We want a palletizing cell for small contract packers and food firms: a collaborative six-axis arm that takes cartons off a short belt and stacks them on two pallets, so that one can be changed while the other fills. Their people lift these cartons by hand all day and nobody there programs robots. They move the cell between lines every few weeks. I expect 50 cells a year. The arm is ours to design too, because I don't want to depend on somebody else's arm and spares.

The arm carries 20 kg at the flange, gripper included, and reaches 1700 mm. Cartons are 600 x 400 x 400 mm, four layers high on EN 13698-1 pallets (1200 x 800), at five a minute. The customers' lines deliver at about 860 mm. Everything that stands on the floor fits in 3.1 x 2.4 m and weighs under 450 kg without pallets and cartons, for the tail lift. After a move back to a prepared place it should put cartons within 3 mm of where it did before, without teaching. Floors are concrete and may be drilled.

There's single-phase 230 V, 2900 W at most, and air at 6 bar. Halls are dry, up to 40 °C, with cardboard dust. It works beside people without a fence, the stop circuit has to reach category 3, PL d, and a power cut must drop neither arm nor carton. Other grippers must fit, so the tool flange is ISO 9409-1-50-4-M6. A fitter must be able to change a joint's drive at the customer's with hand tools. We have our own milling, turning, welding and assembly, and the usual suppliers round us: foundries, forges, sheet metal, extrusion, moulding, printing, coating, gears, motors and electronics.

## Design

## What the pallets ask of the arm

The farthest carton centre decides. With a pallet on each side, 880 mm from the arm's axis, it lies 1.13 m out. On the fourth layer, with gripper and flange above it, the wrist centre stands 2.09 m over the floor.

The links are 845 + 734 + 121 = 1700 mm, so the wrist reaches 1579 mm from the shoulder axis. With that axis at 1374 mm, the far top carton needs 1337 mm and can still be lifted 387 mm. That is just less than a carton, so far cartons are laid first.

| Choice | Taken | Rejected, and why |
|---|---|---|
| Pallets | one on each side, belt behind | both in front, crosswise: the far top carton needs 1480 mm, leaving 186 mm of lift |
| Shoulder height | 1374 mm, on a cabinet that holds the controls | 900 mm: top corner needs 1641 mm, out of reach |
| Standing | feet clamped to an anchored floor frame | ballast: about 600 kg more to resist J1 by friction |
| Gears | hollow strain-wave | planetary: 3 arcmin of play in J1 alone is 1.5 mm at 1.7 m |
| Arm | links side by side | links in one plane: the forearm can't fold past the upper arm |

## Keeping a light cabinet on its feet

Cabinet, arm and load weigh about 299 kg. The feet stand 433 mm from the axis, so friction of 0.3 holds 0.3 x 2933 N x 0.433 m = 381 N m of yaw. J1 can give 1147.

The pallet guides are anchored anyway, so docking plates on them carry a Ø40.4 locator for each Ø40 foot pad. Crossbars tie the guides together, and a strap clamp presses each pad down. Two M8 bolts at 10 N m give 12.5 kN, of which 12.5 x 25/90 = 3.5 kN reaches the pad. With friction of 0.2, steel on powder coat, the four feet then hold 0.2 x (4 x 3.5 + 2.93) kN x 0.433 m = 1.47 kN m of yaw. The two clamps on the lifting side hold 2 x 3.5 kN x 0.48 m = 3.4 kN m.

J1's peak puts 662 N sideways on each foot spindle. In an M16 that would be about 90 MPa in the thread, too much for reversing J1 at full torque for long. The spindles are M24, with 90 x (13.5 / 20.3)³ = 26 MPa, against about 44 that a rolled M24 thread endures.

To move the cell, the arm is folded first; then crossbars and clamps come off, the feet wind up 21 mm, and it rolls out on four castors. Unclamped, its weight holds only 2933 N x 0.24 m = 704 N m against J2's 1147, so switches on the clamps must keep the arm from running. That is missed as yet: how they tell a tight clamp from a loose one, and how they join the stop circuit in two channels, has to be worked out.

## Torque, axis by axis

The load alone asks 20 x 9.81 x 1.70 = 334 N m of J2. The 36 kg of links beyond it, centred about 1 m out, add some 350.

| Axis | Needed, N m | Lasting / peak, N m | Speed, °/s |
|---|---|---|---|
| J1 | 350, stretched, at 3.5 rad/s² | 720 / 1147 | 100 |
| J2 | 685 | 720 / 1147 | 80 |
| J3 | 265 | 281 / 484 | 100 |
| J4, J5 | 24 from a load at the flange | 87 / 204 | 180 |
| J6 | 10, turning a carton | 28 / 70 | 180 |

J2's motor must give 720 / (161 x 0.8) = 5.6 N m; it is rated 6. Those 7% rest on an assumed efficiency of 80%, so its torque is to be measured in the closed joint at 40 °C; a shortfall asks for a longer stator. The brakes hold 9 x 161 = 1449 N m at J2 and 3.5 x 161 = 564 at J3.

## A joint that comes out in one piece

Each joint is a cartridge: torque sensor, reducer, frameless 48 V motor, brake, encoders and drive board round a cable tube. It slides into its housing from the seam and is bolted to a shoulder. Four sizes serve six joints. The reducer's crossed-roller bearing carries the next link. The torque sensor measures contact with people directly, past the gear's friction. A second encoder reads the output.

## Links

The upper arm runs 195 mm beside the base axis. The elbow brings the forearm back, and the forearm's S-bend goes round the wrist, so that J4, J5 and J6 meet in one point. The upper tube is Ø116 x 8. At its Ø114 spigot, J2's peak gives 1147 N m / 59,300 mm³ = 19 MPa, tripled at most to 58 beside a screw hole, against about 97 that 6061-T6 endures.

## Holding cartons

Six cups with Ø58 lips at -0.7 bar hold 6 x 185 = 1110 N against 177 N for 18 kg of carton. They stand in two rows, 145 mm each side of the flap seam, so none sits on it. How much vacuum porous card leaves, and whether taped flaps bear the weight, is to be tested. The ejector's valve is open without power.

## What 50 a year means for the main pieces

| Pieces | Material | Process, and what it asks |
|---|---|---|
| Guides, docking plates, clamps, conveyor locators | S235 | laser, press brake, milling; powder-coated |
| Chassis, deck, riser, arm plate | S235 | sawn tube and laser-cut plate, arm plate flame-cut and turned; welded, then the arm plate drilled and reamed |
| Cabinet skins, hood | DC01, 2 mm | laser, press brake; large corners rolled |
| Arm base, bodies, housings, forearm | A356 | sand cast round one core each; seats machined |
| Upper tube, hub, flange, motor housings, seam rings | 6061-T6 | turned |
| Rotor shafts, torque sensors, cable tubes | 42CrMo4 | turned; running seats ground |
| Caps, covers, gripper spider | PA12 | powder printed: no tools for seven shapes |
| Drive boards | FR4 | etched and placed |

Motors, reducers, bearings, brakes, encoders, seals, controller, safety relay, air set, screens, castors and conveyor are bought. Motors, reducers and encoder boards each need a second source, still to be found, or spares hang on one maker.

## Cables and hoses

Mains feeds the controller, which sends 48 V, a separate brake rail and CAN up one cable to the base. Inside the arm the harness runs from board to board through the cable tubes and the hollow links. The vacuum hose goes outside in a conduit, fast at both ends and sliding in three holders, so the controller keeps J1 within a turn and J4 to J6 within half a turn each way. No joint has a hard stop, and an overrun can tear the hose or hit someone, so the controller is bought with safety-rated limits of joint angle and speed, PL d, for all six. They are missed as yet: one drive board reads both encoders of a joint, so a single fault in it can mislead the controller. How angle and speed reach it in two channels has to be worked out.

## Building and servicing

1. Build and test each cartridge on the bench.
2. Anchor the guides, roll in the chassis, lower its feet and clamp them.
3. Fit controls, skins and console.
4. Bolt down the base with its drive, already wired, then add link after link through the cover openings.
5. Plug in the rest of the harness, close the covers, fit gripper and conduit.
6. Anchor the conveyor's two locators and lower its feet into them.

For service, the next link is unbolted, three jacking screws lift the seam ring and the cartridge slides out. The forearm slides out of its hub to free J4's bolts.

## Check against the brief

- **20 kg at 1700 mm:** missed as it stands, since a stop at full load can pass what J4's bearing permits. At standstill it asks an estimated 685 of 720 and 265 of 281 N m, before J4's larger bearing and wider elbow are added; with them it is to be tested. Fast moves with 20 kg would exceed the peaks of J2 and J3, so the controller limits acceleration.
- **Two pallets, four layers:** met, with 387 mm of lift at the worst corner.
- **Five a minute:** to be tested. J1 turns up to 118° each way, about 3.4 s of the 12. Slowed by the scanners, the arm may miss it while someone changes a pallet.
- **Nobody programs:** missed as yet. Tablet and buttons are there, but the software that makes moves from carton size and pattern has to be written and tried with packers.
- **Floor space:** met, 2.8 x 2.1 m of 3.1 x 2.4.
- **Mass:** met by estimate as drawn, 391 kg. Battery, air tank and all else added below must fit in the 59 kg left.
- **Back within 3 mm:** to be tested. Locator play lets the arm's cartons differ by 0.4 x 1.13 / 0.433 = 1 mm. The conveyor's error goes straight into the carton's place, so two of its Ø60 feet, diagonally opposite, stand in anchored locators of Ø60.4. They add 0.4 mm, and 3 - 1 - 0.4 = 1.6 mm are left for levelling and for where the belt stops a carton. The whole error is to be measured.
- **230 V, 2900 W:** to be tested. Controller 2500 W, conveyor 230 V x 1.3 A = 299 W at most and the 24 V side's 240 W, drawn at 90% as 267 W, would be 3066 W in full, so the controller's draw is capped at 2300 W. That makes 2866 W and leaves 34 W for charging the battery for power cuts, which must therefore charge slowly. The arm's 48 V x 40 A = 1920 W fit under the cap, with 380 W for losses.
- **Power cut:** met for the arm, whose brakes close and hold twice what J2 and J3 need; missed for the carton. It is held only while the air lasts; if the cut stops the compressor too, it falls in the end. A battery for controller and 24 V side must let the arm set the carton down first, with air from a tank behind a check valve. How long both must last is to be measured, and sets their sizes.
- **PL d, no fence:** missed as it stands. The relay is category 3, PL d; the whole chain and contact forces are to be tested. A carton 1.13 m out swings at 2 m/s, too fast to hit anyone: safety scanners must call up the controller's safety-rated speed limit near people, which costs cycle time. Where they see past pallets and conveyor, and how far out they must act, has to be worked out.
- **40 °C and dust:** to be tested; joints are sealed, the cabinet's fan is filtered.
- **Drive changed on site:** to be tested. For J1 most of the 74 kg arm comes off first; how a fitter holds it has to be worked out.
- **Interfaces:** met: 820 mm bays for 800 mm pallets, belt at 862 mm. At the tool flange threads, recess and dowel follow ISO. The tool plate is Ø88, on which a gripper that centres on the standard's Ø63 rim wouldn't fit, so it has that rim in front. The rim takes 6 of the plate's 12 mm, so the 121 mm stay, and the plate's screws are countersunk to let a collar 6 mm deep pass.

Weak spots, all open:

- J4's bearing carries an estimated 214 N m of a permissible 258. A stop at full load can pass that. J4 needs a larger bearing in a wider elbow, and their added weight must fit in the 35 N m that J2 has left by estimate.
- The limits of joint angle and speed hang on one drive board in each joint. An overrun can tear the hose or hit someone, so they need a second channel to reach PL d.
- A full carton held on its side asks about 100 N m of J5, over its lasting 87, so cartons must hang; the controller has yet to be set to refuse other poses.
- If a clamp bears on its heel's front edge and the pad's far edge, its force falls to 2.4 kN and the feet hold 1.09 kN m, less than J1's peak. The pads may then shift within their 0.2 mm of play, so ridges under heel and nose must fix the lever.

The model that follows doesn't yet have the clamp switches and ridges, the scanners, the second channel for joint angle and speed, the battery and air tank, or J4's larger bearing and wider elbow, and each of them holds up its release.

design.py (build123d, millimetres) builds the pieces and their assembly, and ends with product, the parts list, where each made piece names the folder of its shop programs. Its other words: bodies: what moves as one, the first standing still; joins: how the copies of a body hold; joints: a tree, each at 0 in the pose drawn; couples: gears, screws, belts and cables; cables: drawn only; order: each copy with the way it comes from, and how far; show: about six seconds of the product at work; stands: false if it is held, hung or bolted down; mounted: what a wall, door or bench holds; yearly: how many are made in a year; spec: the ratings, loads, sizes and flows of such a product; drives: what moves each axis; tools: tool points with their payload; unit: two parts of one bought reducer or screw. Part 1 of 5:

FILE: design.py
"""Two-bay palletizing cell with a six-axis collaborative arm: 20 kg payload, 1700 mm reach."""

import math
from collections import defaultdict, namedtuple
from dataclasses import dataclass
from functools import cache

from build123d import *


# ---------------------------------------------------------------- axes of the arm
MOUNT_Z = 1030  # the arm's mounting face above the floor
SHOULDER_HEIGHT = 344  # mounting face to J2
UPPER_ARM = 845  # J2 to J3
FOREARM = 734  # J3 to the wrist centre
FLANGE_REACH = 121  # wrist centre to the tool flange
FOREARM_SHIFT = 10  # J4 beside J1
UPPER_ARM_SHIFT = 195  # the tube's axis beside J1
WRIST_SHIFT = 175  # the forearm's wrist end beside J4
J1_FACE, J2_FACE, J3_FACE, J4_FACE, J5_FACE, J6_FACE = 124, 108, 102, 120, 92, 84  # from the crossing axis to each drive's output face
POSE = (68, 33.5, 73.5, 0, 73, -25)  # J1 from +x, the others from the upright arm
RANGES = (360, 125, 160, 360, 360, 360)  # each way
SPEEDS = (100, 80, 100, 180, 180, 180)  # degrees a second

# ---------------------------------------------------------------- standard sizes
PITCH = {3: 0.5, 4: 0.7, 5: 0.8, 6: 1, 8: 1.25, 10: 1.5, 12: 1.75, 16: 2, 24: 3}  # ISO 261 coarse
TAP_DRILL = {3: 2.5, 4: 3.3, 5: 4.2, 6: 5, 8: 6.8, 10: 8.5, 12: 10.2, 16: 14, 24: 21}
CLEARANCE = {3: 3.4, 4: 4.5, 5: 5.5, 6: 6.6, 8: 9, 10: 11, 12: 13.5, 16: 17.5}  # ISO 273 medium
CAP_HEAD = {3: 5.5, 4: 7, 5: 8.5, 6: 10, 8: 13, 10: 16, 12: 18}  # ISO 4762
COUNTERBORE = {3: 6.2, 4: 8, 5: 9.5, 6: 11, 8: 14.5, 10: 17.5}
BUTTON_HEAD = {4: 7.6, 5: 9.5, 6: 10.5, 8: 14}  # ISO 7380
KEY = {3: 2.5, 4: 3, 5: 4, 6: 5, 8: 6, 10: 8, 12: 10}
FLAT_HEAD = 2.24  # ISO 10642 head over thread
SUNK = 0.4  # a countersunk head lies this far under the face
WASHER = {6: (6.4, 12, 1.6), 8: (8.4, 16, 1.6), 10: (10.5, 20, 2)}  # ISO 7089
SPOT_FACE = {6: 15, 8: 20, 10: 22}  # for those washers
SLIP, BOND, BEARING_PLAY = 0.05, 0.06, 0.02  # on the diameter; the last is a G6 seat
LEAD = 0.5  # lead-in chamfer
UP, DOWN = (0, 0, 1), (0, 0, -1)
ON_BASE = (Align.CENTER, Align.CENTER, Align.MIN)
FROM_TOP = (Align.CENTER, Align.CENTER, Align.MAX)

Bore = namedtuple("Bore", "at along d depth tap ream sink counterbore blind pitch", defaults=(0, False, 0, None, False, None))


def polar(radius, angle, z=0):
    return (radius * math.cos(math.radians(angle)), radius * math.sin(math.radians(angle)), z)


def bolt_circle(diameter, count, z, start=0):
    return [polar(diameter / 2, start + 360 * k / count, z) for k in range(count)]


def corners(x, y):
    return [(-x, -y), (x, -y), (x, y), (-x, y)]


def tapped(at, along, thread, depth, blind=False):
    return Bore(at, along, TAP_DRILL[thread], depth, tap=thread, blind=blind)


def countersunk(at, along, thread, depth):
    return Bore(at, along, CLEARANCE[thread], depth, sink=FLAT_HEAD * thread + 2 * SUNK)


def broken(points):
    """An outline whose corners that carry a third number are chamfered by it."""
    out = []
    for before, here, after in zip(points[-1:] + points[:-1], points, points[1:] + points[:1]):
        corner = Vector(*here[:2])
        out += [tuple(corner + (Vector(*other[:2]) - corner).normalized() * here[2])[:2] for other in (before, after)] if len(here) > 2 else [here]
    return out


def section(points, plane=Plane.XZ):
    """The sketch of an outline; on the XZ plane its points are (radius, z)."""
    with BuildSketch(plane) as sketch:
        Polygon(*broken(list(points)), align=None)
    return sketch.sketch


def ring(inner, outer, z0, z1):
    return section([(inner / 2, z0), (outer / 2, z0), (outer / 2, z1), (inner / 2, z1)])


def drills(bores):
    """What the drills, taps and countersinks of a list of holes take away."""
    cutters = []
    for b in bores:
        r, end = (b.tap or b.d) / 2, b.depth
        if b.counterbore:
            mouth = [(b.counterbore[0] / 2, -1), (b.counterbore[0] / 2, b.counterbore[1]), (r, b.counterbore[1])]
        else:
            mouth = [(b.sink / 2 + 1, -1), (r, b.sink / 2 - r)] if b.sink else [(r, -1)]
        run_out = 3 * PITCH[b.tap] if b.tap and b.blind else 0
        foot = [(r, end), *([(b.d / 2, end), (b.d / 2, end + run_out)] if run_out else []), (0, end + run_out + 0.3 * b.d)] if b.blind else [(r, end + 1), (0, end + 1)]
        outline = Face(Wire.make_polygon([(x, 0, z) for x, z in [(0, -1), *mouth, *foot]]))
        cutters.append(Plane(b.at, z_dir=b.along) * Solid.revolve(outline, 360, Axis.Z))
    return cutters


def threads_of(bores):
    return [{"male": False, "d": b.tap, "pitch": b.pitch or PITCH[b.tap], "from": list(b.at), "to": list(Vector(b.at) + Vector(b.along) * b.depth)} for b in bores if b.tap]


def male_thread(d, z0, z1, pitch=None):
    return {"male": True, "d": d, "pitch": pitch or PITCH[d], "from": [0, 0, z0], "to": [0, 0, z1]}


def hexagon(across_flats, z):
    with BuildSketch(Plane.XY.offset(z)) as sketch:
        RegularPolygon(across_flats / 2, 6, major_radius=False)
    return sketch.sketch


# ---------------------------------------------------------------- standard parts
@cache
def make_cap_screw(thread, length):
    r, head, tip = thread / 2, CAP_HEAD[thread] / 2, min(0.12 * thread, 0.6)
    with BuildPart() as screw:
        revolve(section([(0, -length), (r, -length, tip), (r, 0), (head, 0), (head, thread, thread / 10), (0, thread)]), Axis.Z)
        extrude(hexagon(KEY[thread], thread), -0.55 * thread, mode=Mode.SUBTRACT)
    return screw.part


@cache
def make_flat_screw(thread, length):
    r, head = thread / 2, FLAT_HEAD * thread / 2
    with BuildPart() as screw:
        revolve(section([(0, -length), (r, -length, thread / 10), (r, r - head), (head, 0), (0, 0)]), Axis.Z)
        extrude(hexagon(KEY[thread] * 0.8, 0), -0.44 * thread, mode=Mode.SUBTRACT)
    return screw.part


@cache
def make_button_screw(thread, length):
    r, head, high = thread / 2, BUTTON_HEAD[thread] / 2, 0.55 * thread
    with BuildPart() as screw:
        with BuildSketch(Plane.XZ):
            with BuildLine():
                Polyline((0.45 * thread, high), (0, high), (0, -length), (r - 0.5, -length), (r, 0.5 - length), (r, 0), (head, 0), (head, 0.4))
                RadiusArc((head, 0.4), (0.45 * thread, high), -thread)
            make_face()
        revolve(axis=Axis.Z)
        extrude(hexagon(KEY[thread] * 0.7, high), -0.35 * thread, mode=Mode.SUBTRACT)
    return screw.part


@cache
def make_set_screw(thread, length):
    with BuildPart() as screw:
        revolve(section([(0, -length), (thread / 2, -length, 0.12 * thread), (thread / 2, 0), (0, 0)]), Axis.Z)
        extrude(hexagon(thread / 2, 0), -0.65 * thread, mode=Mode.SUBTRACT)
    return screw.part


@cache
def make_dowel(d, length):
    with BuildPart() as pin:
        revolve(section([(0, 0), (d / 2, 0, d / 10), (d / 2, length, d / 10), (0, length)]), Axis.Z)
    return pin.part


@cache
def make_nut(thread, across_flats, height):
    with BuildPart() as nut:
        extrude(hexagon(across_flats, 0), height)
        revolve(section([(thread / 2, 0), (across_flats / 2, 0), (across_flats, height / 2), (across_flats / 2, height), (thread / 2, height)]), Axis.Z, mode=Mode.INTERSECT)
    return nut.part


@cache
def make_nylon_lock_nut():
    with BuildPart() as nut:
        add(make_nut(8, 13, 6.8))
        revolve(section([(4, 6.8), (6.1, 6.8), (6.1, 9.2, 0.9), (4, 9.2)]), Axis.Z)
    return nut.part


@cache
def make_o_ring(bore, cord):
    with BuildPart() as seal:
        Torus((bore + cord) / 2, cord / 2)
    return seal.part


@cache
def make_snap_ring(inner, outer, z0, thickness):
    with BuildPart() as snap_ring:
        revolve(ring(inner, outer, z0, z0 + thickness), Axis.Z, 345)
    return snap_ring.part


def make_washer(thread):
    bore, outside, thickness = WASHER[thread]
    return make_plain_ring(bore, outside, 0, thickness)


@cache
def make_plain_ring(inner, outer, z0, z1):
    with BuildPart() as part:
        revolve(ring(inner, outer, z0, z1), Axis.Z)
    return part.part


# ---------------------------------------------------------------- joint cartridges
# Each is drawn along z with its output face at z = 0: torque sensor, reducer, motor, brake, encoders, drive board.
SEAM = 4  # output face to the housing's front; the seam ring fills all but RUN_GAP
RUN_GAP = 1
PILOT_HEIGHT = 3
SKIRT = 2  # the sensor centres over the circular spline by this skirt
BEARING_WIDTH, SHAFT_SEAL_WIDTH, LIP_SEAL_WIDTH, REAR_FLANGE, BRAKE_EAR = 7, 7, 5, 8, 3
FRONT_SHOULDER, SEAL_GAP, GROOVE_PLAY = 2, 3.5, 0.1  # behind the front bearing; from it to the shaft seal; of a snap ring, on the side that bears nothing
BEARING_PRESS, BUSH_PLAY, BUSH_LEAD = 0.01, 0.05, 1  # a k5 seat, and the tail bush, on the diameter; that bush's lead-in
JOURNAL_UNDER = 0.03  # the cable tube is ground to f7, since the press fit closes the tail bush's bore
GRINDING_STOCK = 0.15  # the cable tube's head and flexure keep it
FLEX_ROOM = 0.5  # the cable tube's head is drilled this much wider, so that the flexure bends clear of the cable bush
FLEX_START, FLEX_SLIT, FLEX_WEB, FLEX_RING = 2, 3, 1.2, 3  # the cable tube's flexure: behind the torque sensor, slits, webs, and the ring between its two hinges
BOARD, ENCODER_RING, BOARD_STANDOFF, STUD_LENGTH, BUSH_LENGTH = 1.6, 5, 15, 8, 8
BEAMS, STUD_ANGLE, REAR_ANGLE, LEAD_ANGLE = 4, 90, 65, 232
HUB_PLAY, HUB_PRESS, FLAT_UNDER = 0.03, 0.02, 1.5  # on the diameter of brake hub and encoder rings, and of the wave generator; their flats under the bearing seats
END_TURN_INSET, ROTOR_HUB, ROTOR_WEB, ROTOR_RIM = 1.5, 4, 6, 9  # the winding inside the stack's outline; a wide rotor's hub wall, web, and rim of iron and magnets
WIDE_SLIP, DOWEL_SLIP = 0.09, 0.03  # H7/f7, on the diameter of a spigot over 120; an oversize reamer, where a dowel slides in beside a spigot or a second pin
PIN_PRESS, PIN_HEAD, PIN_PLAY = 0.01, 0.5, 0.04  # a diamond pin, on the diameter: its shank over its hole, the head's hole over the shank's, the head under its hole
PIN_LAND, PIN_SHORT = 0.2, 0.2  # that head's lands as a share of the diameter, and what it is short of the flange's face
SEAM_PRESS, BUSH_PRESS = 0.09, 0.05  # on the diameter
JACK_THREAD, JACK_INSET = 3, 3  # three threads, outside the spigot, lift each seam ring off
WEB = (1.5, 2)  # of the circular spline: under the torque sensor, thickness
WAVE_SPRING = (1.5, 0.2, 0.4, 2.3)  # behind the rear bearing: fitted height, what is drawn over that, thickness, width
WAVE_FREE, WAVE_LOAD = {45: 4.2, 32: 3.4, 25: 2.4, 17: 2}, 25  # that spring's free height for each size of drive, and its newtons as fitted
SET_SCREWS = ((3, 6), (3, 5))  # of the motor's and the output's encoder ring
SENSOR_GASKET, CABLE_BUSH, SLEEVE_WALL = 1.5, (1, 2), 0.5  # foam, free; wall, and reach past the flexure; round fixed leads
BRIDGE_WIDTH, BRIDGE_POST, BRIDGE_LAND, BRIDGE_ARM, BRIDGE_RELIEF = 40, (-47, -41), (-34, -22), 7, 4  # heat bridge: y of its post and of its land under the transistors
BRIDGE_SCREW, BRIDGE_SCREW_X, GAP_PAD = (3, 45), 13, (1, 1.3)  # the pad fitted and free
PLUGS = {100: {"bus in": (-29, 8), "bus out": (-40, 8), "branch": (32, 3), "outer data": (-37, 22), "inner data": (37, 22), "motor": (0, -42.5),  # on each size of drive board
               "brake": (36, -9), "encoder": (-33, -8), "gauge": (-17.5, 5), "light": (18, 5)},
         64: {"bus in": (-21, 4.5), "bus out": (21, 4.5), "tool": (12.5, 6), "outer data": (-21.5, 14.5), "inner data": (21.5, 14.5), "motor": (0, -25),
              "brake": (25, -5), "encoder": (-20, -5), "gauge": (-12, 6)}}
MOTOR_PINS = {100: 7.8, 64: 3.5}  # pitch
NOTCHES = {100: {"motor": (180 - LEAD_ANGLE, 9), "brake": (-10, 4), "encoder": (194, 4)},  # in the rim, so that the leads pass the housing's bore: angle, width
           64: {"motor": (180 - LEAD_ANGLE, 5), "brake": (12, 3), "encoder": (176, 3)}}
Bolts = namedtuple("Bolts", "circle thread count length")


@dataclass(frozen=True)
class Drive:
    size: int  # of the strain-wave gear
    ratio: int
    pitch_d: float  # flexspline
    reducer_d: float
    sensor_d: float
    hub_d: float  # the sensor's inner ring, which carries the next link
    window: float  # width of the slots that free the sensor's beams
    beam: float
    pilot_d: float
    dowel: tuple  # for the link
    case_dowel: tuple  # a diamond pin through the motor housing's flange: its head clocks the reducer, its shank the casting
    widths: tuple  # sensor, circular spline, output bearing, flexspline flange, motor flange
    link_flange: float
    shoulder: float  # thickness of the housing's ring that the cartridge is bolted to
    case_bolts: Bolts
    output_bolts: Bolts
    link_bolts: Bolts
    rear_bolts: Bolts
    keepers: tuple  # thread and length of the two screws that hold reducer and motor together
    stator: tuple  # outside, bore, stack, end turns
    case_d: float
    bearing: tuple  # name, bore, outside
    snap_rings: tuple  # on the shaft and in the housing: diameter of the groove, radial width, thickness
    shaft_bore: float
    nose_seal: tuple  # between the shaft's nose and the circular spline: bore, outside, width
    tube: tuple  # outside, wall
    brake: tuple  # outside, length, N m
    board: tuple  # outside, standoff circle, cable hole
    seal_d: float
    seam_d: float
    motor: tuple  # lasting N m, watts, diameter of a lead and bore of the sleeve for all three
    torque: tuple  # N m at the output: the gear's limits for its average and its peak load
    grams: tuple  # reducer, stator, rotor, brake

    z_sensor = property(lambda d: -d.widths[0])
    z_spline = property(lambda d: d.z_sensor - d.widths[1])
    z_ring = property(lambda d: d.z_spline - 3)
    z_hat = property(lambda d: d.z_spline - d.widths[2] - 2)
    z_flange = property(lambda d: d.z_hat - d.widths[3])
    z_seat = property(lambda d: d.z_flange - d.widths[4])
    z_front = property(lambda d: d.z_seat + FRONT_SHOULDER)
    z_snap = property(lambda d: d.z_front + BEARING_WIDTH)
    z_seal = property(lambda d: d.z_snap + SEAL_GAP)
    z_boss = property(lambda d: d.z_seal + SHAFT_SEAL_WIDTH + LEAD)
    z_stack = property(lambda d: d.z_seat - 3 - d.stator[3])
    z_stator_end = property(lambda d: d.z_stack - d.stator[2] - d.stator[3])
    z_rear = property(lambda d: d.z_stator_end - 5)
    z_rear_bearing = property(lambda d: d.z_rear + 2)
    z_brake = property(lambda d: d.z_rear - REAR_FLANGE)
    z_tail = property(lambda d: d.z_brake - d.brake[1] - 1 - ENCODER_RING)
    z_reader = property(lambda d: d.z_tail - 1)
    z_output_ring = property(lambda d: d.z_reader - BOARD - 1)
    z_tube_end = property(lambda d: d.z_output_ring - ENCODER_RING - 1)
    z_board = property(lambda d: d.z_reader - BOARD - BOARD_STANDOFF)
    spline_d = property(lambda d: d.sensor_d - 2 * SKIRT)
    shaft_seal_d = property(lambda d: d.bearing[1] + 15)
    z_journal = property(lambda d: d.z_sensor - FLEX_START - 2 * FLEX_SLIT - FLEX_RING - CABLE_BUSH[1])
    journal_d = property(lambda d: d.tube[0] - JOURNAL_UNDER)
    cable_bush = property(lambda d: PILOT_HEIGHT - d.z_journal)
    rotor_seat = property(lambda d: d.bearing[1] + 5)
    housing_bore = property(lambda d: d.reducer_d + 0.5)
    spigot_d = property(lambda d: d.case_d + 1)
    spigot_play = property(lambda d: SLIP if d.spigot_d < 120 else WIDE_SLIP)
    lead_radius = property(lambda d: (max(d.brake[0], d.stator[1] + 2 * END_TURN_INSET) + d.motor[3]) / 2 + SLEEVE_WALL)
    flat = property(lambda d: d.bearing[1] / 2 - FLAT_UNDER)
    z_tip = property(lambda d: d.z_sensor - WEB[0])
    z_nose = property(lambda d: d.z_tip - d.nose_seal[2] - 1)
    z_teeth = property(lambda d: d.z_sensor - 5)
    z_hub = property(lambda d: d.z_rear_bearing - BEARING_WIDTH - 1)
    gauge_radius = property(lambda d: (d.pilot_d + d.tube[0]) / 4)
    bridged = property(lambda d: d.board[0] > 2 * -BRIDGE_POST[0])


# The four sizes
# The motors are wound for 42 V of back EMF at their joints' top speed: 0.15 N m/A on J1 to J3, 0.13 N m/A in the wrist
# J2's lasting 720 N m ask 5.6 N m of its motor: 15 kPa in an air gap 93 across and 28 long, which it gives shut and uncooled
D45 = Drive(45, 161, 114, 190, 150, 96, 9, 12, 50, (6, 16), (5, 20), (18, 22, 28, 5, 10), 14, 16,
            Bolts(180, 6, 18, 55), Bolts(132, 6, 16, 55), Bolts(76, 10, 10, 30), Bolts(150, 5, 3, 16), (5, 40),
            (140, 94, 28, 8), 160, ("6808", 40, 52), ((38.5, 2.3, 1.5), (53.5, 2.3, 1.5)),
            31, (35, 42, 4), (25, 1.5), (80, 21, 9), (100, 90, 24), 166, 206, (6, 1700, 3.7, 8.5), (720, 1147), (6500, 1500, 750, 620))
D32 = Drive(32, 161, 81, 142, 120, 76, 7, 10, 42, (5, 12), (4, 16), (14, 17, 22, 4, 8), 12, 14,
            Bolts(132, 5, 12, 45), Bolts(106, 5, 12, 45), Bolts(60, 8, 8, 25), Bolts(94, 4, 3, 16), (4, 30),
            (85, 53, 26, 8), 103, ("6807", 35, 47), ((33.7, 2.3, 1.5), (48.2, 2.3, 1.5)),
            25, (30, 37, 4), (20, 1.5), (68, 21, 3.5), (100, 90, 24), 132, 154, (2.7, 760, 2.6, 6), (281, 484), (3100, 640, 150, 430))
D25 = Drive(25, 101, 63, 110, 90, 56, 5.5, 7, 30, (4, 10), (3, 14), (12, 14, 19, 3, 7), 10, 13,
            Bolts(102, 4, 8, 40), Bolts(79, 4, 8, 30), Bolts(44, 6, 6, 20), Bolts(76, 3, 3, 16), (3, 25),
            (68, 42, 20, 6), 84, ("6805", 25, 37), ((24, 2, 1.2), (38.2, 2.3, 1.5)),
            19, (21, 29, 4), (16, 1), (46, 16, 1.5), (64, 56, 14), 100, 124, (1.2, 400, 1.8, 4), (87, 204), (1450, 330, 90, 160))
D17 = Drive(17, 101, 43, 80, 65, 39, 4.5, 5, 22, (3, 8), (3, 12), (9, 12, 15, 3, 6), 6, 10,
            Bolts(73, 3, 6, 30), Bolts(56, 3, 8, 25), Bolts(31, 4, 6, 14), Bolts(57, 3, 3, 16), (3, 20),
            (50, 33, 14, 5), 64, ("6804", 20, 32), ((19.2, 2, 1.2), (33, 2, 1.2)),
            14, (16, 24, 3), (12, 1), (36, 16, 0.6), (64, 56, 14), 73, 94, (0.4, 130, 1.2, 3), (28, 70), (600, 130, 35, 90))
DRIVES = (D45, D45, D32, D25, D25, D17)


def spots(bolts, z, start=None):
    """The places of a bolt circle; it starts half a pitch off the x axis."""
    return bolt_circle(bolts.circle, bolts.count, z, 180 / bolts.count if start is None else start)


def rear_spots(d, z):
    return spots(d.rear_bolts, z, REAR_ANGLE)


def stud_spots(d, z):
    return bolt_circle(d.board[1], 3, z, STUD_ANGLE)


def dowel_spot(d, z):
    return (d.link_bolts.circle / 2, 0, z)


def case_dowel_hole(d, z, depth):
    return Bore((d.case_bolts.circle / 2, 0, z), DOWN, d.case_dowel[0], depth, ream=True)


def keeper_spots(d, z):
    """Opposite each other, each between two of the case bolts."""
    return bolt_circle(d.case_bolts.circle, 2, z, 360 / d.case_bolts.count * (d.case_bolts.count // 4))


def bridge_spots(z):
    return [(side * BRIDGE_SCREW_X, sum(BRIDGE_POST) / 2, z) for side in (-1, 1)]


def link_holes(d):
    """Screw and dowel holes in the flange of the link that a drive carries, from the output face."""
    return [*(Bore(at, UP, CLEARANCE[d.link_bolts.thread], d.link_flange) for at in spots(d.link_bolts, 0)), Bore(dowel_spot(d, 0), UP, d.dowel[0], d.link_flange, ream=True)]


def shoulder_holes(d):
    return [*(tapped(at, DOWN, d.case_bolts.thread, d.shoulder) for at in spots(d.case_bolts, d.z_seat)), case_dowel_hole(d, d.z_seat, d.shoulder)]


def torque_sensor_section(d):
    r, pilot, tube = d.sensor_d / 2, (d.pilot_d - SLIP) / 2, d.tube[0] / 2
    seat = tube + GRINDING_STOCK + BOND / 2
    return [(tube - d.tube[1], PILOT_HEIGHT, LEAD), (pilot, PILOT_HEIGHT, LEAD), (pilot, 0), (d.hub_d / 2 - 1, 0), (d.hub_d / 2 - 1, -RUN_GAP), (r, -RUN_GAP, 1),
            (r, d.z_sensor - SKIRT, 0.3), ((d.spline_d + SLIP) / 2, d.z_sensor - SKIRT, LEAD), ((d.spline_d + SLIP) / 2, d.z_sensor),
            (seat, d.z_sensor, LEAD), (seat, 0), (tube - d.tube[1], 0)]


def torque_sensor_holes(d):
    thread, deep = d.output_bolts.thread, d.widths[0]
    return [*(Bore(at, DOWN, CLEARANCE[thread], deep - RUN_GAP, counterbore=(COUNTERBORE[thread], thread + 0.5)) for at in spots(d.output_bolts, -RUN_GAP)),
            *(tapped(at, DOWN, d.link_bolts.thread, deep) for at in spots(d.link_bolts, 0)),
            Bore(dowel_spot(d, 0), DOWN, d.dowel[0], deep, ream=True),
            Bore((-d.gauge_radius, 0, PILOT_HEIGHT), DOWN, 2, deep + PILOT_HEIGHT)]  # for the gauges' lead


def sensor_windows(d):
    """Radius of the slots' middle line, and the angles from which and through which each runs."""
    radius = (d.hub_d + d.window) / 2
    bridge = 2 * math.degrees(math.asin((d.beam + d.window) / 2 / radius))
    return radius, [360 * k / BEAMS + bridge / 2 for k in range(BEAMS)], 360 / BEAMS - bridge


@cache
def make_torque_sensor(d):
    """Flexure: four gauged beams between the reducer's bolt ring and the link's."""
    radius, starts, sweep_angle = sensor_windows(d)
    with BuildPart() as sensor:
        revolve(section(torque_sensor_section(d)), Axis.Z)
        with BuildSketch():
            for start in starts:
                SlotArc(Edge.make_circle(radius, start_angle=start, end_angle=start + sweep_angle), d.window)
        extrude(amount=d.z_sensor, mode=Mode.SUBTRACT)
        add(drills(torque_sensor_holes(d)), mode=Mode.SUBTRACT)
    return sensor.part


def snap_grooves(d):
    """Diameter, from and to: the grooves in the shaft and in the housing, just ahead of the front bearing."""
    return [(groove, d.z_snap - GROOVE_PLAY, d.z_snap + thick) for groove, _, thick in d.snap_rings]


def make_shaft_ring(d):
    """The gear draws the shaft rearward with up to 511 N: this ring leads that through the front bearing into the housing's shoulder."""
    groove, wide, thick = d.snap_rings[0]
    return make_snap_ring(groove, groove + 2 * wide, d.z_snap, thick)


def make_bore_ring(d):
    groove, wide, thick = d.snap_rings[1]
    return make_snap_ring(groove - 2 * wide, groove, d.z_snap, thick)


def motor_housing_section(d):
    stator, seat, seal = (d.stator[0] + BOND) / 2, (d.bearing[2] + BEARING_PLAY) / 2, d.shaft_seal_d / 2
    pilot, spigot, z_pilot = (d.spline_d - SLIP) / 2, (d.spigot_d - d.spigot_play) / 2, d.z_flange + 1.8
    return [(seal, d.z_boss, LEAD), (seat + 4, d.z_boss, LEAD), (seat + 4, z_pilot), (pilot, z_pilot, 0.3), (pilot, d.z_flange), (d.reducer_d / 2, d.z_flange, LEAD),
            (d.reducer_d / 2, d.z_seat, LEAD), (spigot, d.z_seat), (spigot, d.z_seat - 5), (d.case_d / 2, d.z_seat - 6), (d.case_d / 2, d.z_rear, LEAD), (stator, d.z_rear, LEAD),
            (stator, d.z_stack), (stator - 1, d.z_stack), (stator - 1, d.z_seat), (seat - 2, d.z_seat, 0.3), (seat - 2, d.z_front), (seat, d.z_front), (seat, d.z_seal, LEAD), (seal, d.z_seal)]


def motor_housing_holes(d):
    return [*(Bore(at, DOWN, CLEARANCE[d.case_bolts.thread], d.widths[4]) for at in spots(d.case_bolts, d.z_flange)),
            *(tapped(at, DOWN, d.keepers[0], d.widths[4]) for at in keeper_spots(d, d.z_flange)), case_dowel_hole(d, d.z_flange, d.widths[4]),
            *(tapped(at, UP, d.rear_bolts.thread, d.rear_bolts.length - REAR_FLANGE + 2, blind=True) for at in rear_spots(d, d.z_rear))]


@cache
def make_diamond_pin(size, length, head, larger):
    """Its head bears on two lands only, across the radius, and leaves its hole room along the radius."""
    r, shank, land, edge = (size + larger - PIN_PLAY) / 2, (size + PIN_PRESS) / 2, PIN_LAND * size / 2, size / 10
    high = math.sqrt(r**2 - land**2)
    flank = [(land, -high), (0.7 * r, 0), (land, high), (0, size)]
    with BuildPart() as pin:
        revolve(section([(0, length - head), (r, length - head), (r, length, edge), (0, length)]), Axis.Z)
        extrude(section(flank + [(-x, -y) for x, y in flank], Plane.XY), length, mode=Mode.INTERSECT)
        revolve(section([(0, 0), (shank, 0, edge), (shank, length - head), (0, length - head)]), Axis.Z)
    return pin.part


def make_case_pin(d):
    """The pilot centres the reducer, and this pin clocks it. Its head sits on the motor housing's flange, and the reducer's bearing ring lies over it."""
    return make_diamond_pin(*d.case_dowel, d.widths[3] - PIN_SHORT, PIN_HEAD)


@cache
def make_motor_housing(d):
    with BuildPart() as housing:
        revolve(section(motor_housing_section(d)), Axis.Z)
        revolve(ring(0, *snap_grooves(d)[1]), Axis.Z, mode=Mode.SUBTRACT)
        add(drills(motor_housing_holes(d)), mode=Mode.SUBTRACT)
    return housing.part


def rear_flange_section(d):
    seat, pilot, bore = (d.bearing[2] + BEARING_PLAY) / 2, d.stator[0] / 2, d.bearing[1] / 2 + 3
    z_spring = d.z_rear_bearing - BEARING_WIDTH - WAVE_SPRING[0]
    return [(seat, d.z_rear_bearing, LEAD), (pilot, d.z_rear_bearing, LEAD), (pilot, d.z_rear), (d.case_d / 2, d.z_rear, 0.3), (d.case_d / 2, d.z_brake, LEAD),
            (bore, d.z_brake, 0.3), (bore, z_spring), (seat, z_spring)]


def rear_flange_holes(d):
    deep = d.z_rear_bearing - d.z_brake
    return [*(Bore(at, UP, CLEARANCE[d.rear_bolts.thread], REAR_FLANGE) for at in rear_spots(d, d.z_brake)),
            *(tapped(at, UP, 3, deep if d.board[1] < d.stator[0] else REAR_FLANGE) for at in stud_spots(d, d.z_brake) + bridge_spots(d.z_brake) * d.bridged),
            Bore(polar(d.lead_radius, LEAD_ANGLE, d.z_brake), UP, d.motor[3] + 2 * SLEEVE_WALL, deep)]  # for the motor's leads


@cache
def make_rear_flange(d):
    with BuildPart() as flange:
        revolve(section(rear_flange_section(d)), Axis.Z)
        add(drills(rear_flange_holes(d)), mode=Mode.SUBTRACT)
    return flange.part


@cache
def make_wave_spring(d):
    """It preloads both rotor bearings, through the rear one's sliding outer ring."""
    (fitted, more, thick, wide), outer = WAVE_SPRING, d.bearing[2] / 2 - 0.2
    wave = lambda angle: (fitted + more - thick) * (1 + math.cos(math.radians(3 * angle))) / 2
    with BuildPart() as spring:
        rims = [Edge.make_spline([polar(r, angle, wave(angle)) for angle in range(0, 360, 15)], periodic=True) for r in (outer - wide, outer)]
        extrude(Face.make_surface_from_curves(*rims), thick, UP)
    return spring.part


def ground_seats(d):
    """Diameter, from and to: the seats of nose seal, wave generator, shaft seal and both bearings."""
    bearing = d.bearing[1] + BEARING_PRESS
    return [(d.nose_seal[0], d.z_nose, d.z_tip), (d.bearing[1] - 2 + HUB_PRESS, d.z_spline, d.z_nose), (d.bearing[1], d.z_snap, d.z_spline), (bearing, d.z_front, d.z_snap), (bearing, d.z_hub, d.z_rear_bearing)]


def rotor_shaft_section(d, stock=0):
    """Hollow shaft; stock is what turning leaves on the seats that are ground."""
    b, bore, seat, z_nose, z_hub = d.bearing[1] / 2, d.shaft_bore / 2, d.rotor_seat / 2, d.z_nose, d.z_hub
    nose, cam, track, front, rear = (diameter / 2 + stock for diameter, _, _ in ground_seats(d))
    track, hub, tail = front if stock else track, b - 0.5 - HUB_PLAY / 2, b - 1 - HUB_PLAY / 2
    return [(bore, d.z_tip), (nose, d.z_tip, LEAD + stock), (nose, z_nose), (cam, z_nose, 0.3 + stock), (cam, d.z_spline),
            (track, d.z_spline, 0.4 + stock), (track, d.z_snap + 1), (front, d.z_snap), (front, d.z_front), (b + 1.5, d.z_front),
            (b + 1.5, d.z_stack + 3), (seat + 1.5, d.z_stack + 3, 0.3), (seat + 1.5, d.z_stack), (seat, d.z_stack), (seat, d.z_stack - d.stator[2] - 1, LEAD), (b + 1.5, d.z_stack - d.stator[2] - 1),
            (b + 1.5, d.z_rear_bearing), (rear, d.z_rear_bearing), (rear, z_hub + 1 + 2 * stock), (hub, z_hub), (hub, d.z_tail + ENCODER_RING + 1), (tail, d.z_tail + ENCODER_RING),
            (tail, d.z_tail, 0.3), (bore + 0.5, d.z_tail), (bore + 0.5, d.z_tail + BUSH_LENGTH), (bore, d.z_tail + BUSH_LENGTH)]


def shaft_flats(d):
    """From the shoulder to the end: the flat that drives the wave generator, and the one that the brake holds."""
    return (d.z_spline, d.z_nose), (d.z_hub, d.z_tail)


def flatted_bore(d, diameter, z0, z1):
    """The bore of a hub that sits on one of those flats."""
    with BuildPart() as bore:
        revolve(ring(0, diameter, z0, z1), Axis.Z)
        split(bisect_by=Plane.YZ.offset(d.flat + HUB_PLAY / 2), keep=Keep.BOTTOM)
    return bore.part


@cache
def make_rotor_shaft(d):
    groove, *between = snap_grooves(d)[0]
    with BuildPart() as shaft:
        revolve(section(rotor_shaft_section(d)), Axis.Z)
        revolve(ring(groove, d.rotor_seat, *between), Axis.Z, mode=Mode.SUBTRACT)
        for z0, z1 in shaft_flats(d):
            extrude(section([(d.flat, z0), (d.rotor_seat, z0), (d.rotor_seat, z1), (d.flat, z1)]), d.rotor_seat, both=True, mode=Mode.SUBTRACT)
    return shaft.part


def cable_tube_section(d):
    """As turned. Behind the flexure it is then ground: it is the journal of the tail bush, and the seat of the output's encoder ring."""
    r, bore = d.tube[0] / 2 + GRINDING_STOCK, d.tube[0] / 2 - d.tube[1]
    head, floor = bore + FLEX_ROOM / 2, d.z_journal - LEAD
    return [(head, 0), (r, 0, 0.3), (r, d.z_tube_end, LEAD + GRINDING_STOCK), (bore, d.z_tube_end), (bore, floor), (head, floor)]


def flexure_slits(d):
    """The lower wall of each slit, and the side that it is cut from: two pairs, a quarter turn apart."""
    return [(d.z_sensor - FLEX_START - FLEX_SLIT - k * (FLEX_SLIT + FLEX_RING), 90 * k + side) for k in (0, 1) for side in (0, 180)]


@cache
def make_cable_tube(d):
    """Output shaft: shields the harness from the rotor and leads the output's angle back to the encoder.
    Its slits make a cardan joint without play, so the tail follows its bush: 0.7 mm out of line load that bush with 1 N."""
    with BuildPart() as tube:
        revolve(section(cable_tube_section(d)), Axis.Z)
        revolve(ring(d.journal_d, 2 * d.tube[0], d.z_tube_end, d.z_journal), Axis.Z, mode=Mode.SUBTRACT)
        with Locations(*(Pos(polar(FLEX_WEB / 2, angle, z)) * Rot(0, 0, angle) for z, angle in flexure_slits(d))):
            Box(d.tube[0], 2 * d.tube[0], FLEX_SLIT, align=(Align.MIN, Align.CENTER, Align.MIN), mode=Mode.SUBTRACT)
    return tube.part


def seam_ring_section(d):
    lip, spigot, z_seal = d.sensor_d / 2 + 1, (d.housing_bore + SEAM_PRESS) / 2, -SEAM + 1
    return [(lip, -RUN_GAP), (d.seam_d / 2, -RUN_GAP, LEAD), (d.seam_d / 2, -SEAM), (spigot, -SEAM), (spigot, -SEAM - 6, LEAD), (d.seal_d / 2, -SEAM - 6, LEAD), (d.seal_d / 2, z_seal), (lip, z_seal)]


def seam_ring_holes(d):
    return [tapped(at, DOWN, JACK_THREAD, SEAM - RUN_GAP) for at in bolt_circle(d.housing_bore + 2 * JACK_INSET, 3, -RUN_GAP)]


@cache
def make_seam_ring(d):
    """The bright ring at each seam; it carries the output's lip seal."""
    with BuildPart() as seam:
        revolve(section(seam_ring_section(d)), Axis.Z)
        add(drills(seam_ring_holes(d)), mode=Mode.SUBTRACT)
    return seam.part


@cache
def make_lip_seal(shaft, outside, z0, width, toward=-1):
    """Its closed back lies at z0; lip and open side point along z toward the grease."""
    r, out = shaft / 2, outside / 2
    outline = [(r + 1.2, 0), (out, 0), (out, width), (out - 1.2, width), (out - 1.2, 1.2), (r + 1.8, 1.2), (r + 1.4, width - 0.4), (r + 0.6, width - 0.4), (r, width - 1.2)]
    with BuildPart() as seal:
        revolve(section([(radius, z0 + toward * z) for radius, z in outline]), Axis.Z)
    return seal.part


def make_shaft_seal(d):
    """It keeps the gear's grease from bearings, motor and brake."""
    return make_lip_seal(d.bearing[1], d.shaft_seal_d, d.z_seal, SHAFT_SEAL_WIDTH, toward=1)


def make_nose_seal(d):
    """It keeps the gear's grease out of the hollow shaft, and off the gauges."""
    return make_lip_seal(*d.nose_seal[:2], d.z_tip, d.nose_seal[2])


def make_output_seal(d):
    return make_lip_seal(d.sensor_d, d.seal_d, 1 - SEAM, LIP_SEAL_WIDTH)


def case_holes(d, z, depth):
    return [Bore(at, DOWN, CLEARANCE[thread], depth) for thread, places in ((d.case_bolts.thread, spots(d.case_bolts, z)), (d.keepers[0], keeper_spots(d, z))) for at in places]


@cache
def make_flexspline(d):
    r = d.pitch_d / 2
    with BuildPart() as hat:
        revolve(section([(r - 0.8, d.z_teeth), (r, d.z_teeth), (r, d.z_hat), (d.reducer_d / 2, d.z_hat), (d.reducer_d / 2, d.z_flange),
                         (d.spline_d / 2, d.z_flange), (d.spline_d / 2, d.z_hat - 1), (r - 0.8, d.z_hat - 1)]), Axis.Z)
        add(drills([*case_holes(d, d.z_hat, d.widths[3]), case_dowel_hole(d, d.z_hat, d.widths[3])._replace(d=d.case_dowel[0] + PIN_HEAD)]), mode=Mode.SUBTRACT)
    return hat.part


@cache
def make_circular_spline(d):
    """Its web carries the seat of the nose seal."""
    r, seat, z = d.pitch_d / 2 + 0.1, d.nose_seal[1] / 2, d.z_sensor
    recess, z_web, z_seal = d.hub_d / 2 + d.window, d.z_tip - WEB[1], d.z_tip - d.nose_seal[2]
    with BuildPart() as spline:
        revolve(section([(seat, d.z_tip, 0.3), (recess, d.z_tip), (recess, z), (d.spline_d / 2, z), (d.spline_d / 2, d.z_spline), (r, d.z_spline), (r, z_web),
                         (seat + 2, z_web), (seat + 2, z_seal - 0.5), (seat - 1, z_seal - 0.5), (seat - 1, z_seal), (seat, z_seal)]), Axis.Z)
        add(drills([Bore(at, DOWN, CLEARANCE[d.output_bolts.thread], d.widths[1]) for at in spots(d.output_bolts, z)]), mode=Mode.SUBTRACT)
    return spline.part


@cache
def make_wave_generator(d):
    r, bore, top = d.pitch_d / 2 - 0.9, d.bearing[1] / 2 - 1, d.z_teeth
    race = r - 0.1 * d.pitch_d
    with BuildPart() as cam:
        revolve(section([(0, d.z_nose), (race, d.z_nose), (race, top), (r, top), (r, d.z_spline), (0, d.z_spline)]), Axis.Z)
        add(flatted_bore(d, 2 * bore, d.z_spline, top), mode=Mode.SUBTRACT)
    return cam.part


def inner_ring_holes(d):
    return [tapped(at, DOWN, d.output_bolts.thread, d.widths[2]) for at in spots(d.output_bolts, d.z_spline)]


@cache
def make_output_inner_ring(d):
    with BuildPart() as race:
        revolve(ring(d.pitch_d + 3, d.spline_d, d.z_hat + 2, d.z_spline), Axis.Z)
        add(drills(inner_ring_holes(d)), mode=Mode.SUBTRACT)
    return race.part


@cache
def make_output_outer_ring(d):
    with BuildPart() as race:
        revolve(ring(d.spline_d + 0.1, d.reducer_d, d.z_hat, d.z_ring), Axis.Z)
        add(drills(case_holes(d, d.z_ring, d.z_ring - d.z_hat)), mode=Mode.SUBTRACT)
    return race.part


@cache
def make_stator(d):
    out, bore, stack, turns = d.stator
    inner, outer = bore / 2 + END_TURN_INSET, out / 2 - END_TURN_INSET
    with BuildPart() as stator:
        revolve(ring(bore, out, d.z_stack - stack, d.z_stack), Axis.Z)
        for z0 in (d.z_stack, d.z_stator_end):  # end turns
            revolve(section([(inner, z0, 1.5), (outer, z0, 1.5), (outer, z0 + turns, 1.5), (inner, z0 + turns, 1.5)]), Axis.Z)
    return stator.part


@cache
def make_rotor(d):
    """A wide one carries its rim on a web."""
    outside, front, rear = d.stator[1] - 1, d.z_stack, d.z_stack - d.stator[2]
    hub, rim, deep = d.rotor_seat + 2 * ROTOR_HUB, outside - 2 * ROTOR_RIM, (d.stator[2] - ROTOR_WEB) / 2
    with BuildPart() as rotor:
        revolve(ring(d.rotor_seat + BOND, outside, rear, front), Axis.Z)
        if rim > hub:
            for z0 in (rear, front - deep):
                revolve(ring(hub, rim, z0, z0 + deep), Axis.Z, mode=Mode.SUBTRACT)
    return rotor.part


@cache
def make_bearing_inner(d):
    with BuildPart() as race:
        revolve(ring(d.bearing[1], d.bearing[1] + 3.8, 0, BEARING_WIDTH), Axis.Z)
        revolve(ring(d.bearing[1] + 3.8, d.bearing[1] + 8, 2, BEARING_WIDTH - 2), Axis.Z)
    return race.part


@cache
def make_bearing_outer(d):
    with BuildPart() as race:
        revolve(ring(d.bearing[1] + 4.2, d.bearing[2], 0, BEARING_WIDTH), Axis.Z)
        revolve(ring(d.bearing[1], d.bearing[1] + 8.2, 1.95, BEARING_WIDTH - 1.95), Axis.Z, mode=Mode.SUBTRACT)
    return race.part


def eared_disc(d, z, bore):
    """A disc with three ears for the standoffs."""
    with BuildSketch(Plane.XY.offset(z)) as sketch:
        Circle(d.brake[0] / 2)
        with PolarLocations(d.board[1] / 4, 3, STUD_ANGLE):
            SlotCenterToCenter(d.board[1] / 2, 7.5)
        with PolarLocations(d.board[1] / 2, 3, STUD_ANGLE):
            Circle(CLEARANCE[3] / 2, mode=Mode.SUBTRACT)
        Circle(bore / 2, mode=Mode.SUBTRACT)
    return sketch.sketch


@cache
def make_brake_yoke(d):
    """Yoke, coil, springs and armature of the brake, round the slot of its disc."""
    out, length, _ = d.brake
    bore = d.bearing[1] + 6
    with BuildPart() as yoke:
        extrude(eared_disc(d, d.z_brake, bore), -BRAKE_EAR)
        revolve(ring(bore, out, d.z_brake - length, d.z_brake - BRAKE_EAR), Axis.Z)
        revolve(ring(bore, out - 4, d.z_brake - BRAKE_EAR - 2.4, d.z_brake - BRAKE_EAR), Axis.Z, mode=Mode.SUBTRACT)
    return yoke.part


@cache
def make_brake_disc(d):
    z = d.z_brake - BRAKE_EAR - 0.2
    with BuildPart() as disc:
        revolve(ring(0, d.bearing[1] + 4, d.z_tail + ENCODER_RING, d.z_hub), Axis.Z)
        revolve(ring(d.bearing[1] + 4, d.brake[0] - 5, z - 2, z), Axis.Z)
        add(flatted_bore(d, d.bearing[1] - 1, d.z_tail, d.z_hub), mode=Mode.SUBTRACT)
    return disc.part


def motor_ring_hole(d):
    """For the set screw, which bears on the shaft's flat."""
    return tapped((d.bearing[1] / 2 + 6, 0, d.z_tail + ENCODER_RING / 2), (-1, 0, 0), SET_SCREWS[0][0], 7)


def output_ring_hole(d):
    return tapped((d.tube[0] / 2 + 6, 0, d.z_output_ring - ENCODER_RING / 2), (-1, 0, 0), SET_SCREWS[1][0], 6)


@cache
def make_motor_encoder_ring(d):
    """It also keeps the brake's hub on the shaft."""
    with BuildPart() as hub:
        revolve(ring(d.bearing[1] - 2, 2 * motor_ring_hole(d).at[0], d.z_tail, d.z_tail + ENCODER_RING), Axis.Z)
        add(drills([motor_ring_hole(d)]), mode=Mode.SUBTRACT)
    return hub.part


@cache
def make_output_encoder_ring(d):
    """Its lip seats on the tube's end, which sets the reading gap, and keeps the harness off that edge."""
    bore, lip, outer = (d.journal_d + HUB_PLAY) / 2, d.tube[0] / 2 - d.tube[1] - CABLE_BUSH[0], output_ring_hole(d).at[0]
    with BuildPart() as hub:
        revolve(section([(bore, d.z_output_ring, 0.3), (outer, d.z_output_ring), (outer, d.z_tube_end - 1.5), (lip, d.z_tube_end - 1.5, 0.8), (lip, d.z_tube_end), (bore, d.z_tube_end)]), Axis.Z)
        add(drills([output_ring_hole(d)]), mode=Mode.SUBTRACT)
    return hub.part


@cache
def make_encoder_reader(d):
    with BuildPart() as reader:
        extrude(eared_disc(d, d.z_reader, d.tube[0] + 3), -BOARD)
    return reader.part


@cache
def make_tail_bush(d):
    bore, outer, front = (d.tube[0] + BUSH_PLAY) / 2, (d.shaft_bore + 1 + BUSH_PRESS) / 2, d.z_tail + BUSH_LENGTH
    with BuildPart() as bush:
        revolve(section([(bore, d.z_tail), (outer, d.z_tail), (outer, front, 0.3), (bore, front, BUSH_LEAD)]), Axis.Z)
    return bush.part


@cache
def make_cable_bush(d):
    """Keeps the twisting harness off the edge of the torque sensor's bore, and off the cable tube's slits."""
    wall, length, r = CABLE_BUSH[0], d.cable_bush, d.tube[0] / 2 - d.tube[1]
    with BuildPart() as bush:
        revolve(section([(r - wall, -length), (r - 0.15, -length, 0.3), (r - 0.15, 0), (r + 2, 0), (r + 2, wall), (r - wall, wall, LEAD)]), Axis.Z)
    return bush.part


def make_lead_sleeve(bore, length):
    return make_plain_ring(bore, bore + 2 * SLEEVE_WALL - BOND, 0, length)


def make_sensor_gasket(d):
    """Self-adhesive foam over the sensor's slots; the link squeezes it by a third."""
    return make_plain_ring(d.hub_d - 1, d.sensor_d - 2, -RUN_GAP, SENSOR_GASKET - RUN_GAP)


@cache
def make_gauge_foil(d):
    """Bridge of four strain gauges with its amplifier, bonded under the sensor's beams."""
    with BuildPart() as foil:
        with BuildSketch(Plane.XY.offset(d.z_sensor)):
            Circle(d.pilot_d / 2)
            with PolarLocations(d.hub_d / 4 + d.window / 2 - 0.5, BEAMS):
                Rectangle(d.hub_d / 2 + d.window - 1, 3)
            Circle(d.tube[0] / 2 + 1, mode=Mode.SUBTRACT)
        extrude(amount=-0.8)
    return foil.part


def standoff_threads(length):
    return [male_thread(3, 0, -STUD_LENGTH), *threads_of([tapped((0, 0, length), DOWN, 3, STUD_LENGTH)])]


@cache
def make_standoff(length):
    with BuildPart() as standoff:
        extrude(hexagon(5, 0), length)
        Cylinder(1.5, STUD_LENGTH, align=FROM_TOP)
        with Locations((0, 0, length)):
            Cylinder(1.5, STUD_LENGTH, align=FROM_TOP, mode=Mode.SUBTRACT)
    return standoff.part


BRIDGE_HEIGHT = D45.z_brake - D45.z_board - GAP_PAD[0]


def heat_bridge_holes():
    seat = BRIDGE_HEIGHT - BRIDGE_RELIEF
    return [Bore(at, DOWN, CLEARANCE[BRIDGE_SCREW[0]], seat) for at in bridge_spots(seat)]


@cache
def make_heat_bridge():
    """Leads the power stage's heat past brake and encoders to the rear flange: 16 W at 40 A warm the board by 40 K."""
    (back, front), (near, far), top = BRIDGE_POST, BRIDGE_LAND, BRIDGE_HEIGHT
    with BuildPart() as bridge:
        extrude(section([(back, 0), (front, 0), (front, top - BRIDGE_ARM), (far, top - BRIDGE_ARM), (far, top), (near, top), (near, top - BRIDGE_RELIEF), (back, top - BRIDGE_RELIEF)], Plane.YZ), BRIDGE_WIDTH / 2, both=True)
        add(drills(heat_bridge_holes()), mode=Mode.SUBTRACT)
    return bridge.part

@cache
def make_gap_pad():
    with BuildPart() as pad:
        with Locations((0, sum(BRIDGE_LAND) / 2, BRIDGE_HEIGHT)):
            Box(BRIDGE_WIDTH, BRIDGE_LAND[1] - BRIDGE_LAND[0], GAP_PAD[1], align=ON_BASE)
    return pad.part


def notch_at(outside, name):
    """The middle of a notch's round end, where its leads pass."""
    angle, width = NOTCHES[outside][name]
    return polar((outside - width) / 2 - 0.5, angle)[:2]


@cache
def drive_board_outline(outside, cable_hole):
    with BuildSketch() as sketch:
        Circle(outside / 2)
        Circle(cable_hole / 2, mode=Mode.SUBTRACT)
        for name, (angle, width) in NOTCHES[outside].items():
            SlotCenterPoint(polar(outside / 2, angle), notch_at(outside, name), width, mode=Mode.SUBTRACT)
    return sketch.sketch


@cache
def make_drive_board(outside, stud_circle, cable_hole):
    with BuildPart() as board:
        with BuildSketch():
            add(drive_board_outline(outside, cable_hole))
            with PolarLocations(stud_circle / 2, 3, STUD_ANGLE):
                Circle(1.6, mode=Mode.SUBTRACT)
        extrude(amount=BOARD)
    return board.part


# ---------------------------------------------------------------- base of the arm, drawn about the output face of J1
BASE_HEIGHT = SHOULDER_HEIGHT - J1_FACE
BASE_FOOT_R, BASE_NECK_R, BASE_RIM, BASE_WAIST = 122, 103, 14, 97  # above its rim, the foot flares into the neck over BASE_WAIST
BASE_ROOM_R, BASE_RELIEF_R = 90, 96  # inside; under the cartridge's bolts
BASE_BOLTS = Bolts(218, 10, 4, 30)  # each washer lies 3 inside the rim and spreads 30 kN at 135 MPa
BASE_DOWEL, BASE_DOWEL_ANGLE = (8, 20), 135  # a round dowel places the base
BASE_PIN = (6, 20)  # shank and length of the diamond pin opposite, which clocks the base; its head has the dowel's size and sits on the arm plate
DOWEL_VENT = (4, 11)  # in the rim, into each dowel's hole: diameter, height
RECESS_FLOOR, RECESS_SILL, RECESS_TOP, RECESS_WIDE, RECESS_NARROW = 98, 12, 88, 54, 26  # the four scallops for the bolts
RECESS_CORNERS = (7, 14)  # at the sill and at the top
INLET_HEIGHT, INLET_THREAD, INLET_ANGLE, INLET_FACE, INLET_SPOT = 42, 20, 45, 107, 30  # socket for the arm's cable
BASE_TURN = 45  # the scallops face the cabinet's corners


def base_flare():
    """The arc from foot to neck: its ends and its radius."""
    z, step = -BASE_HEIGHT + BASE_RIM, BASE_FOOT_R - BASE_NECK_R
    return (BASE_FOOT_R, z), (BASE_NECK_R, z + BASE_WAIST), (BASE_WAIST**2 + step**2) / (2 * step)


def base_room_section(d=D45):
    """What the core leaves under the cartridge's shoulder."""
    z = d.z_seat - d.shoulder
    return [(BASE_RELIEF_R, z, 2), (BASE_RELIEF_R, z - 8), (BASE_ROOM_R, z - 22)]


def base_bore_section(d=D45):
    """From the top rim down through the bores to the foot."""
    bore, spigot = d.housing_bore / 2, d.spigot_d / 2
    return [(BASE_NECK_R, -SEAM, LEAD), (bore, -SEAM, LEAD), (bore, d.z_seat), (spigot, d.z_seat, LEAD),
            (spigot, d.z_seat - d.shoulder), *base_room_section(), (BASE_ROOM_R, -BASE_HEIGHT, 1), (BASE_FOOT_R, -BASE_HEIGHT, 1)]


def base_dowel_spots(z, circle=BASE_BOLTS.circle - 8):
    return bolt_circle(circle, 2, z, BASE_DOWEL_ANGLE)


def base_holes():
    z = -BASE_HEIGHT
    return [*shoulder_holes(D45), *(Bore(at, UP, CLEARANCE[BASE_BOLTS.thread], RECESS_SILL) for at in spots(BASE_BOLTS, z, 0)),
            *(Bore(at, UP, BASE_DOWEL[0] + DOWEL_SLIP, 14, ream=True, blind=True) for at in base_dowel_spots(z)),
            *(Bore(at, tuple(Vector(to) - at), DOWEL_VENT[0], math.dist(at, to)) for at, to in zip(base_dowel_spots(z + DOWEL_VENT[1], 2 * BASE_FOOT_R), base_dowel_spots(z + DOWEL_VENT[1]))),
            Bore(polar(INLET_FACE, INLET_ANGLE, z + INLET_HEIGHT), polar(-1, INLET_ANGLE), INLET_THREAD - 1.5, INLET_FACE - BASE_ROOM_R, tap=INLET_THREAD, pitch=1.5)]


def recess_outline():
    """One scallop, seen from outside: x across, y up from the mounting face."""
    with BuildSketch() as sketch:
        Polygon((-RECESS_WIDE / 2, RECESS_SILL), (RECESS_WIDE / 2, RECESS_SILL), (RECESS_NARROW / 2, RECESS_TOP), (-RECESS_NARROW / 2, RECESS_TOP), align=None)
        fillet(sketch.vertices().group_by(Axis.Y)[0], RECESS_CORNERS[0])
        fillet(sketch.vertices().group_by(Axis.Y)[-1], RECESS_CORNERS[1])
    return sketch.sketch


def base_wall(inside):
    """The sketch between the flare and an outline that leads from the rim to the foot."""
    foot, waist, radius = base_flare()
    with BuildSketch(Plane.XZ) as sketch:
        with BuildLine():
            Polyline(*broken([waist, *inside, foot]))
            RadiusArc(foot, waist, radius)
        make_face()
    return sketch.sketch


@cache
def make_arm_base():
    with BuildPart() as base:
        revolve(base_wall(base_bore_section()), Axis.Z)
        for angle in range(0, 360, 90):
            extrude(Plane(polar(RECESS_FLOOR, angle, -BASE_HEIGHT), polar(1, angle + 90), polar(1, angle)) * recess_outline(), BASE_FOOT_R - RECESS_FLOOR + 1, mode=Mode.SUBTRACT)
        with Locations(Plane(polar(INLET_FACE, INLET_ANGLE, INLET_HEIGHT - BASE_HEIGHT), z_dir=polar(1, INLET_ANGLE))):
            Cylinder(INLET_SPOT / 2, 15, align=ON_BASE, mode=Mode.SUBTRACT)
        add(drills(base_holes()), mode=Mode.SUBTRACT)
    return base.part


# ---------------------------------------------------------------- shoulder, elbow and wrist bodies
# A barrel along z with a slanted crown, and a branch along y that is bolted to the output of a drive.
# The seam, the lands that locate the cover and the seats of the bolts are machined.
COVER_WALL, COVER_GAP, COVER_SCREW, COVER_PILOT = 3, 1.2, (3, 14), 2.4
LIP_PLAY, TAB_PLAY = 0.4, 0.3  # on the lands
COVER_LIP, SEAL_SQUEEZE = (2, 3, 6), 0.6  # the lip's thickness, reach into the casting and root; what the casting presses the foam seal back
TAB_WIDTH, TAB_FOOT, LAND_MARGIN = 18, 5, 3  # of the tabs for the cover's screws: width, and reach below the screw; what a land is larger
SEAT_PAD, CORE_ROUND = (2.5, 3), 3  # the ring that the bolts' seats are sunk into: its height, and its rim round them
SEAL_RIM = (7, 4)  # inside the shoulder's branch, under the foam seal: its width, and the shift of its back from the seam
PEG_AT, PEG_HOLE, PEG_BOSS = (74, 54), 8, (16, 10)  # for the shoulder cover's peg: y and z of the hole; its diameter; the boss's, and its reach past the hole's axis
PEG, PEG_POINT, PEG_WEB = 7, (1.5, 5), (4, 3)  # the peg's diameter; its lead-in, across and along; its web's thickness, and room over the boss


@dataclass(frozen=True)
class Body:
    rows: tuple  # (z, radius, shift along y, tilt): circles of the barrel, from its mouth to its crown
    crown: tuple  # (rise, radius): circles that close it, above the last row
    branch: tuple  # (y, half width, half height): ellipses out to the bolted face
    seam: tuple  # (y, z): three points of the arc at which the cover meets the casting
    screws: tuple  # (angle from -y, z) of the cover's screw on each side
    lips: tuple  # z from and to which a lip locates the cover on each side
    tab_root: float  # from a screw up to where its tab grows from the cover
    land: float  # radius of the lands for lips and tabs
    wall: float
    blend: float  # between barrel and branch
    carrier: Drive  # the drive that the branch is bolted to
    drive: Drive  # the drive in the barrel, or under it
    face: float  # from the branch's axis to that drive's output face


SHOULDER = Body(((-124, 103, 0, 0), (-105, 103, 0, 0), (-85, 103, 0, 0), (-45, 103, 0, 0), (-5, 102, 0, 2), (35, 98, -1, 7), (70, 91, -2, 13), (98, 82, -4, 19), (114, 74, -6, 22)),
                (), ((0, 88, 96), (36, 93, 98), (72, 99, 101), (J2_FACE, 103, 103)), ((92, 122), (-14, -38), (-108, -92)), (52, -91), (-52, 0), 29, 92, 8, 10, D45, D45, J1_FACE)
ELBOW = Body(((-116, 62, 0, 0), (-104, 63, 0, 0), (-92, 63.6, 0, 0), (-80, 64, 0, 0), (-45, 65, 0, 0), (-10, 65, 0, 0), (25, 63, 0, 4), (58, 58, -2, 8), (86, 50, -6, 13), (104, 43, -10, 16)),
             ((6, 37), (9, 24)), ((0, 54, 70), (34, 59, 72), (68, 69, 75), (J3_FACE, 77, 77)), ((64, 104), (-8, -4), (-70, -46)), (70, -29), (-6, 18), 24, 55.5, 6, 18, D32, D25, J4_FACE)
WRIST = Body(((-80, 47, 0, 0), (-72, 48.3, 0, 0), (-63, 49.3, 0, 0), (-55, 50, 0, 0), (-30, 51, 0, 0), (-4, 51, 0, 0), (22, 50, 0, 3), (46, 46, 0, 9), (69, 41, 0, 15), (84, 36, 0, 20)),
             ((6, 30), (9, 19)), ((0, 42, 54), (30, 46, 56), (61, 55, 60), (J5_FACE, 62, 62)), ((52, 80), (-6, 7), (-56, -36)), (72, -10), (7, 21), 24, 43.5, 5, 14, D25, D17, J6_FACE)
LIGHT_RING = (61, 9)  # on the shoulder's crown: inner radius and height
LID_RISE = 6


def row_plane(row, rise=0):
    z, _, y, tilt = row
    return Plane((0, y, z), (1, 0, 0), (0, -math.sin(math.radians(tilt)), math.cos(math.radians(tilt)))).offset(rise)


@cache
def barrel(b, wall=0):
    """The barrel's skin, or what lies that far inside it."""
    circles = [(row_plane(row), row[1] - wall) for row in b.rows]
    if b is SHOULDER:
        circles[-1] = (row_plane(b.rows[-1], -wall), b.rows[-1][1] - wall / 2)
    elif wall:
        circles = circles[:-1] + [(row_plane(b.rows[-1], 2 - wall / 2), b.rows[-1][1] - wall - 1)]
    else:
        circles += [(row_plane(b.rows[-1], rise), radius) for rise, radius in b.crown]
    return Solid.make_loft([Wire.make_circle(radius, Plane(plane.origin, -plane.y_dir, plane.z_dir)) for plane, radius in circles])


@cache
def branch(b, wall=0):
    return Solid.make_loft([Wire([Edge.make_ellipse(high - wall, wide - wall, Plane((0, y, 0), UP, (0, 1, 0)))]) for y, wide, high in b.branch])


def seam_arc(b, gap=0):
    """The seam, seen along x; a gap shifts it toward the cover."""
    return Edge.make_three_point_arc(*((0, y - gap, z + gap) for y, z in b.seam))


def cover_outline(b, gap=0):
    far, arc = 4 * b.rows[0][1], seam_arc(b, gap)
    return Face(Wire([arc, *Wire.make_polygon([arc @ 1, (0, -far, (arc @ 1).Z), (0, -far, far), (0, (arc @ 0).Y, far), arc @ 0], close=False).edges()]))


@cache
def cover_side(b, gap=0):
    """All that lies on the cover's side of the seam."""
    reach = 1.3 * b.rows[0][1]
    return Solid.extrude(Pos(-reach, 0, 0) * cover_outline(b, gap), (2 * reach, 0, 0))


def lands(b):
    """Behind each tab and each lip: the angles about the barrel, and the heights, from and to which the wall is machined."""
    (angle, z), half, arc = b.screws, math.degrees((TAB_WIDTH / 2 + LAND_MARGIN) / b.land), seam_arc(b, -COVER_LIP[1] - LAND_MARGIN)
    at_height = lambda height: round(math.degrees(math.acos(-arc.intersect(Plane.XY.offset(height)).vertices()[0].Y / b.land)))
    tab = (round(angle - half), round(angle + half), z - TAB_FOOT - LAND_MARGIN, z + b.tab_root)
    lip = (at_height(b.lips[0]) - 12, at_height(b.lips[1]), b.lips[0] - LAND_MARGIN, b.lips[1] + LAND_MARGIN)
    return [(*sorted((side * start - 90, side * end - 90)), z0, z1) for side in (-1, 1) for start, end, z0, z1 in (tab, lip)]
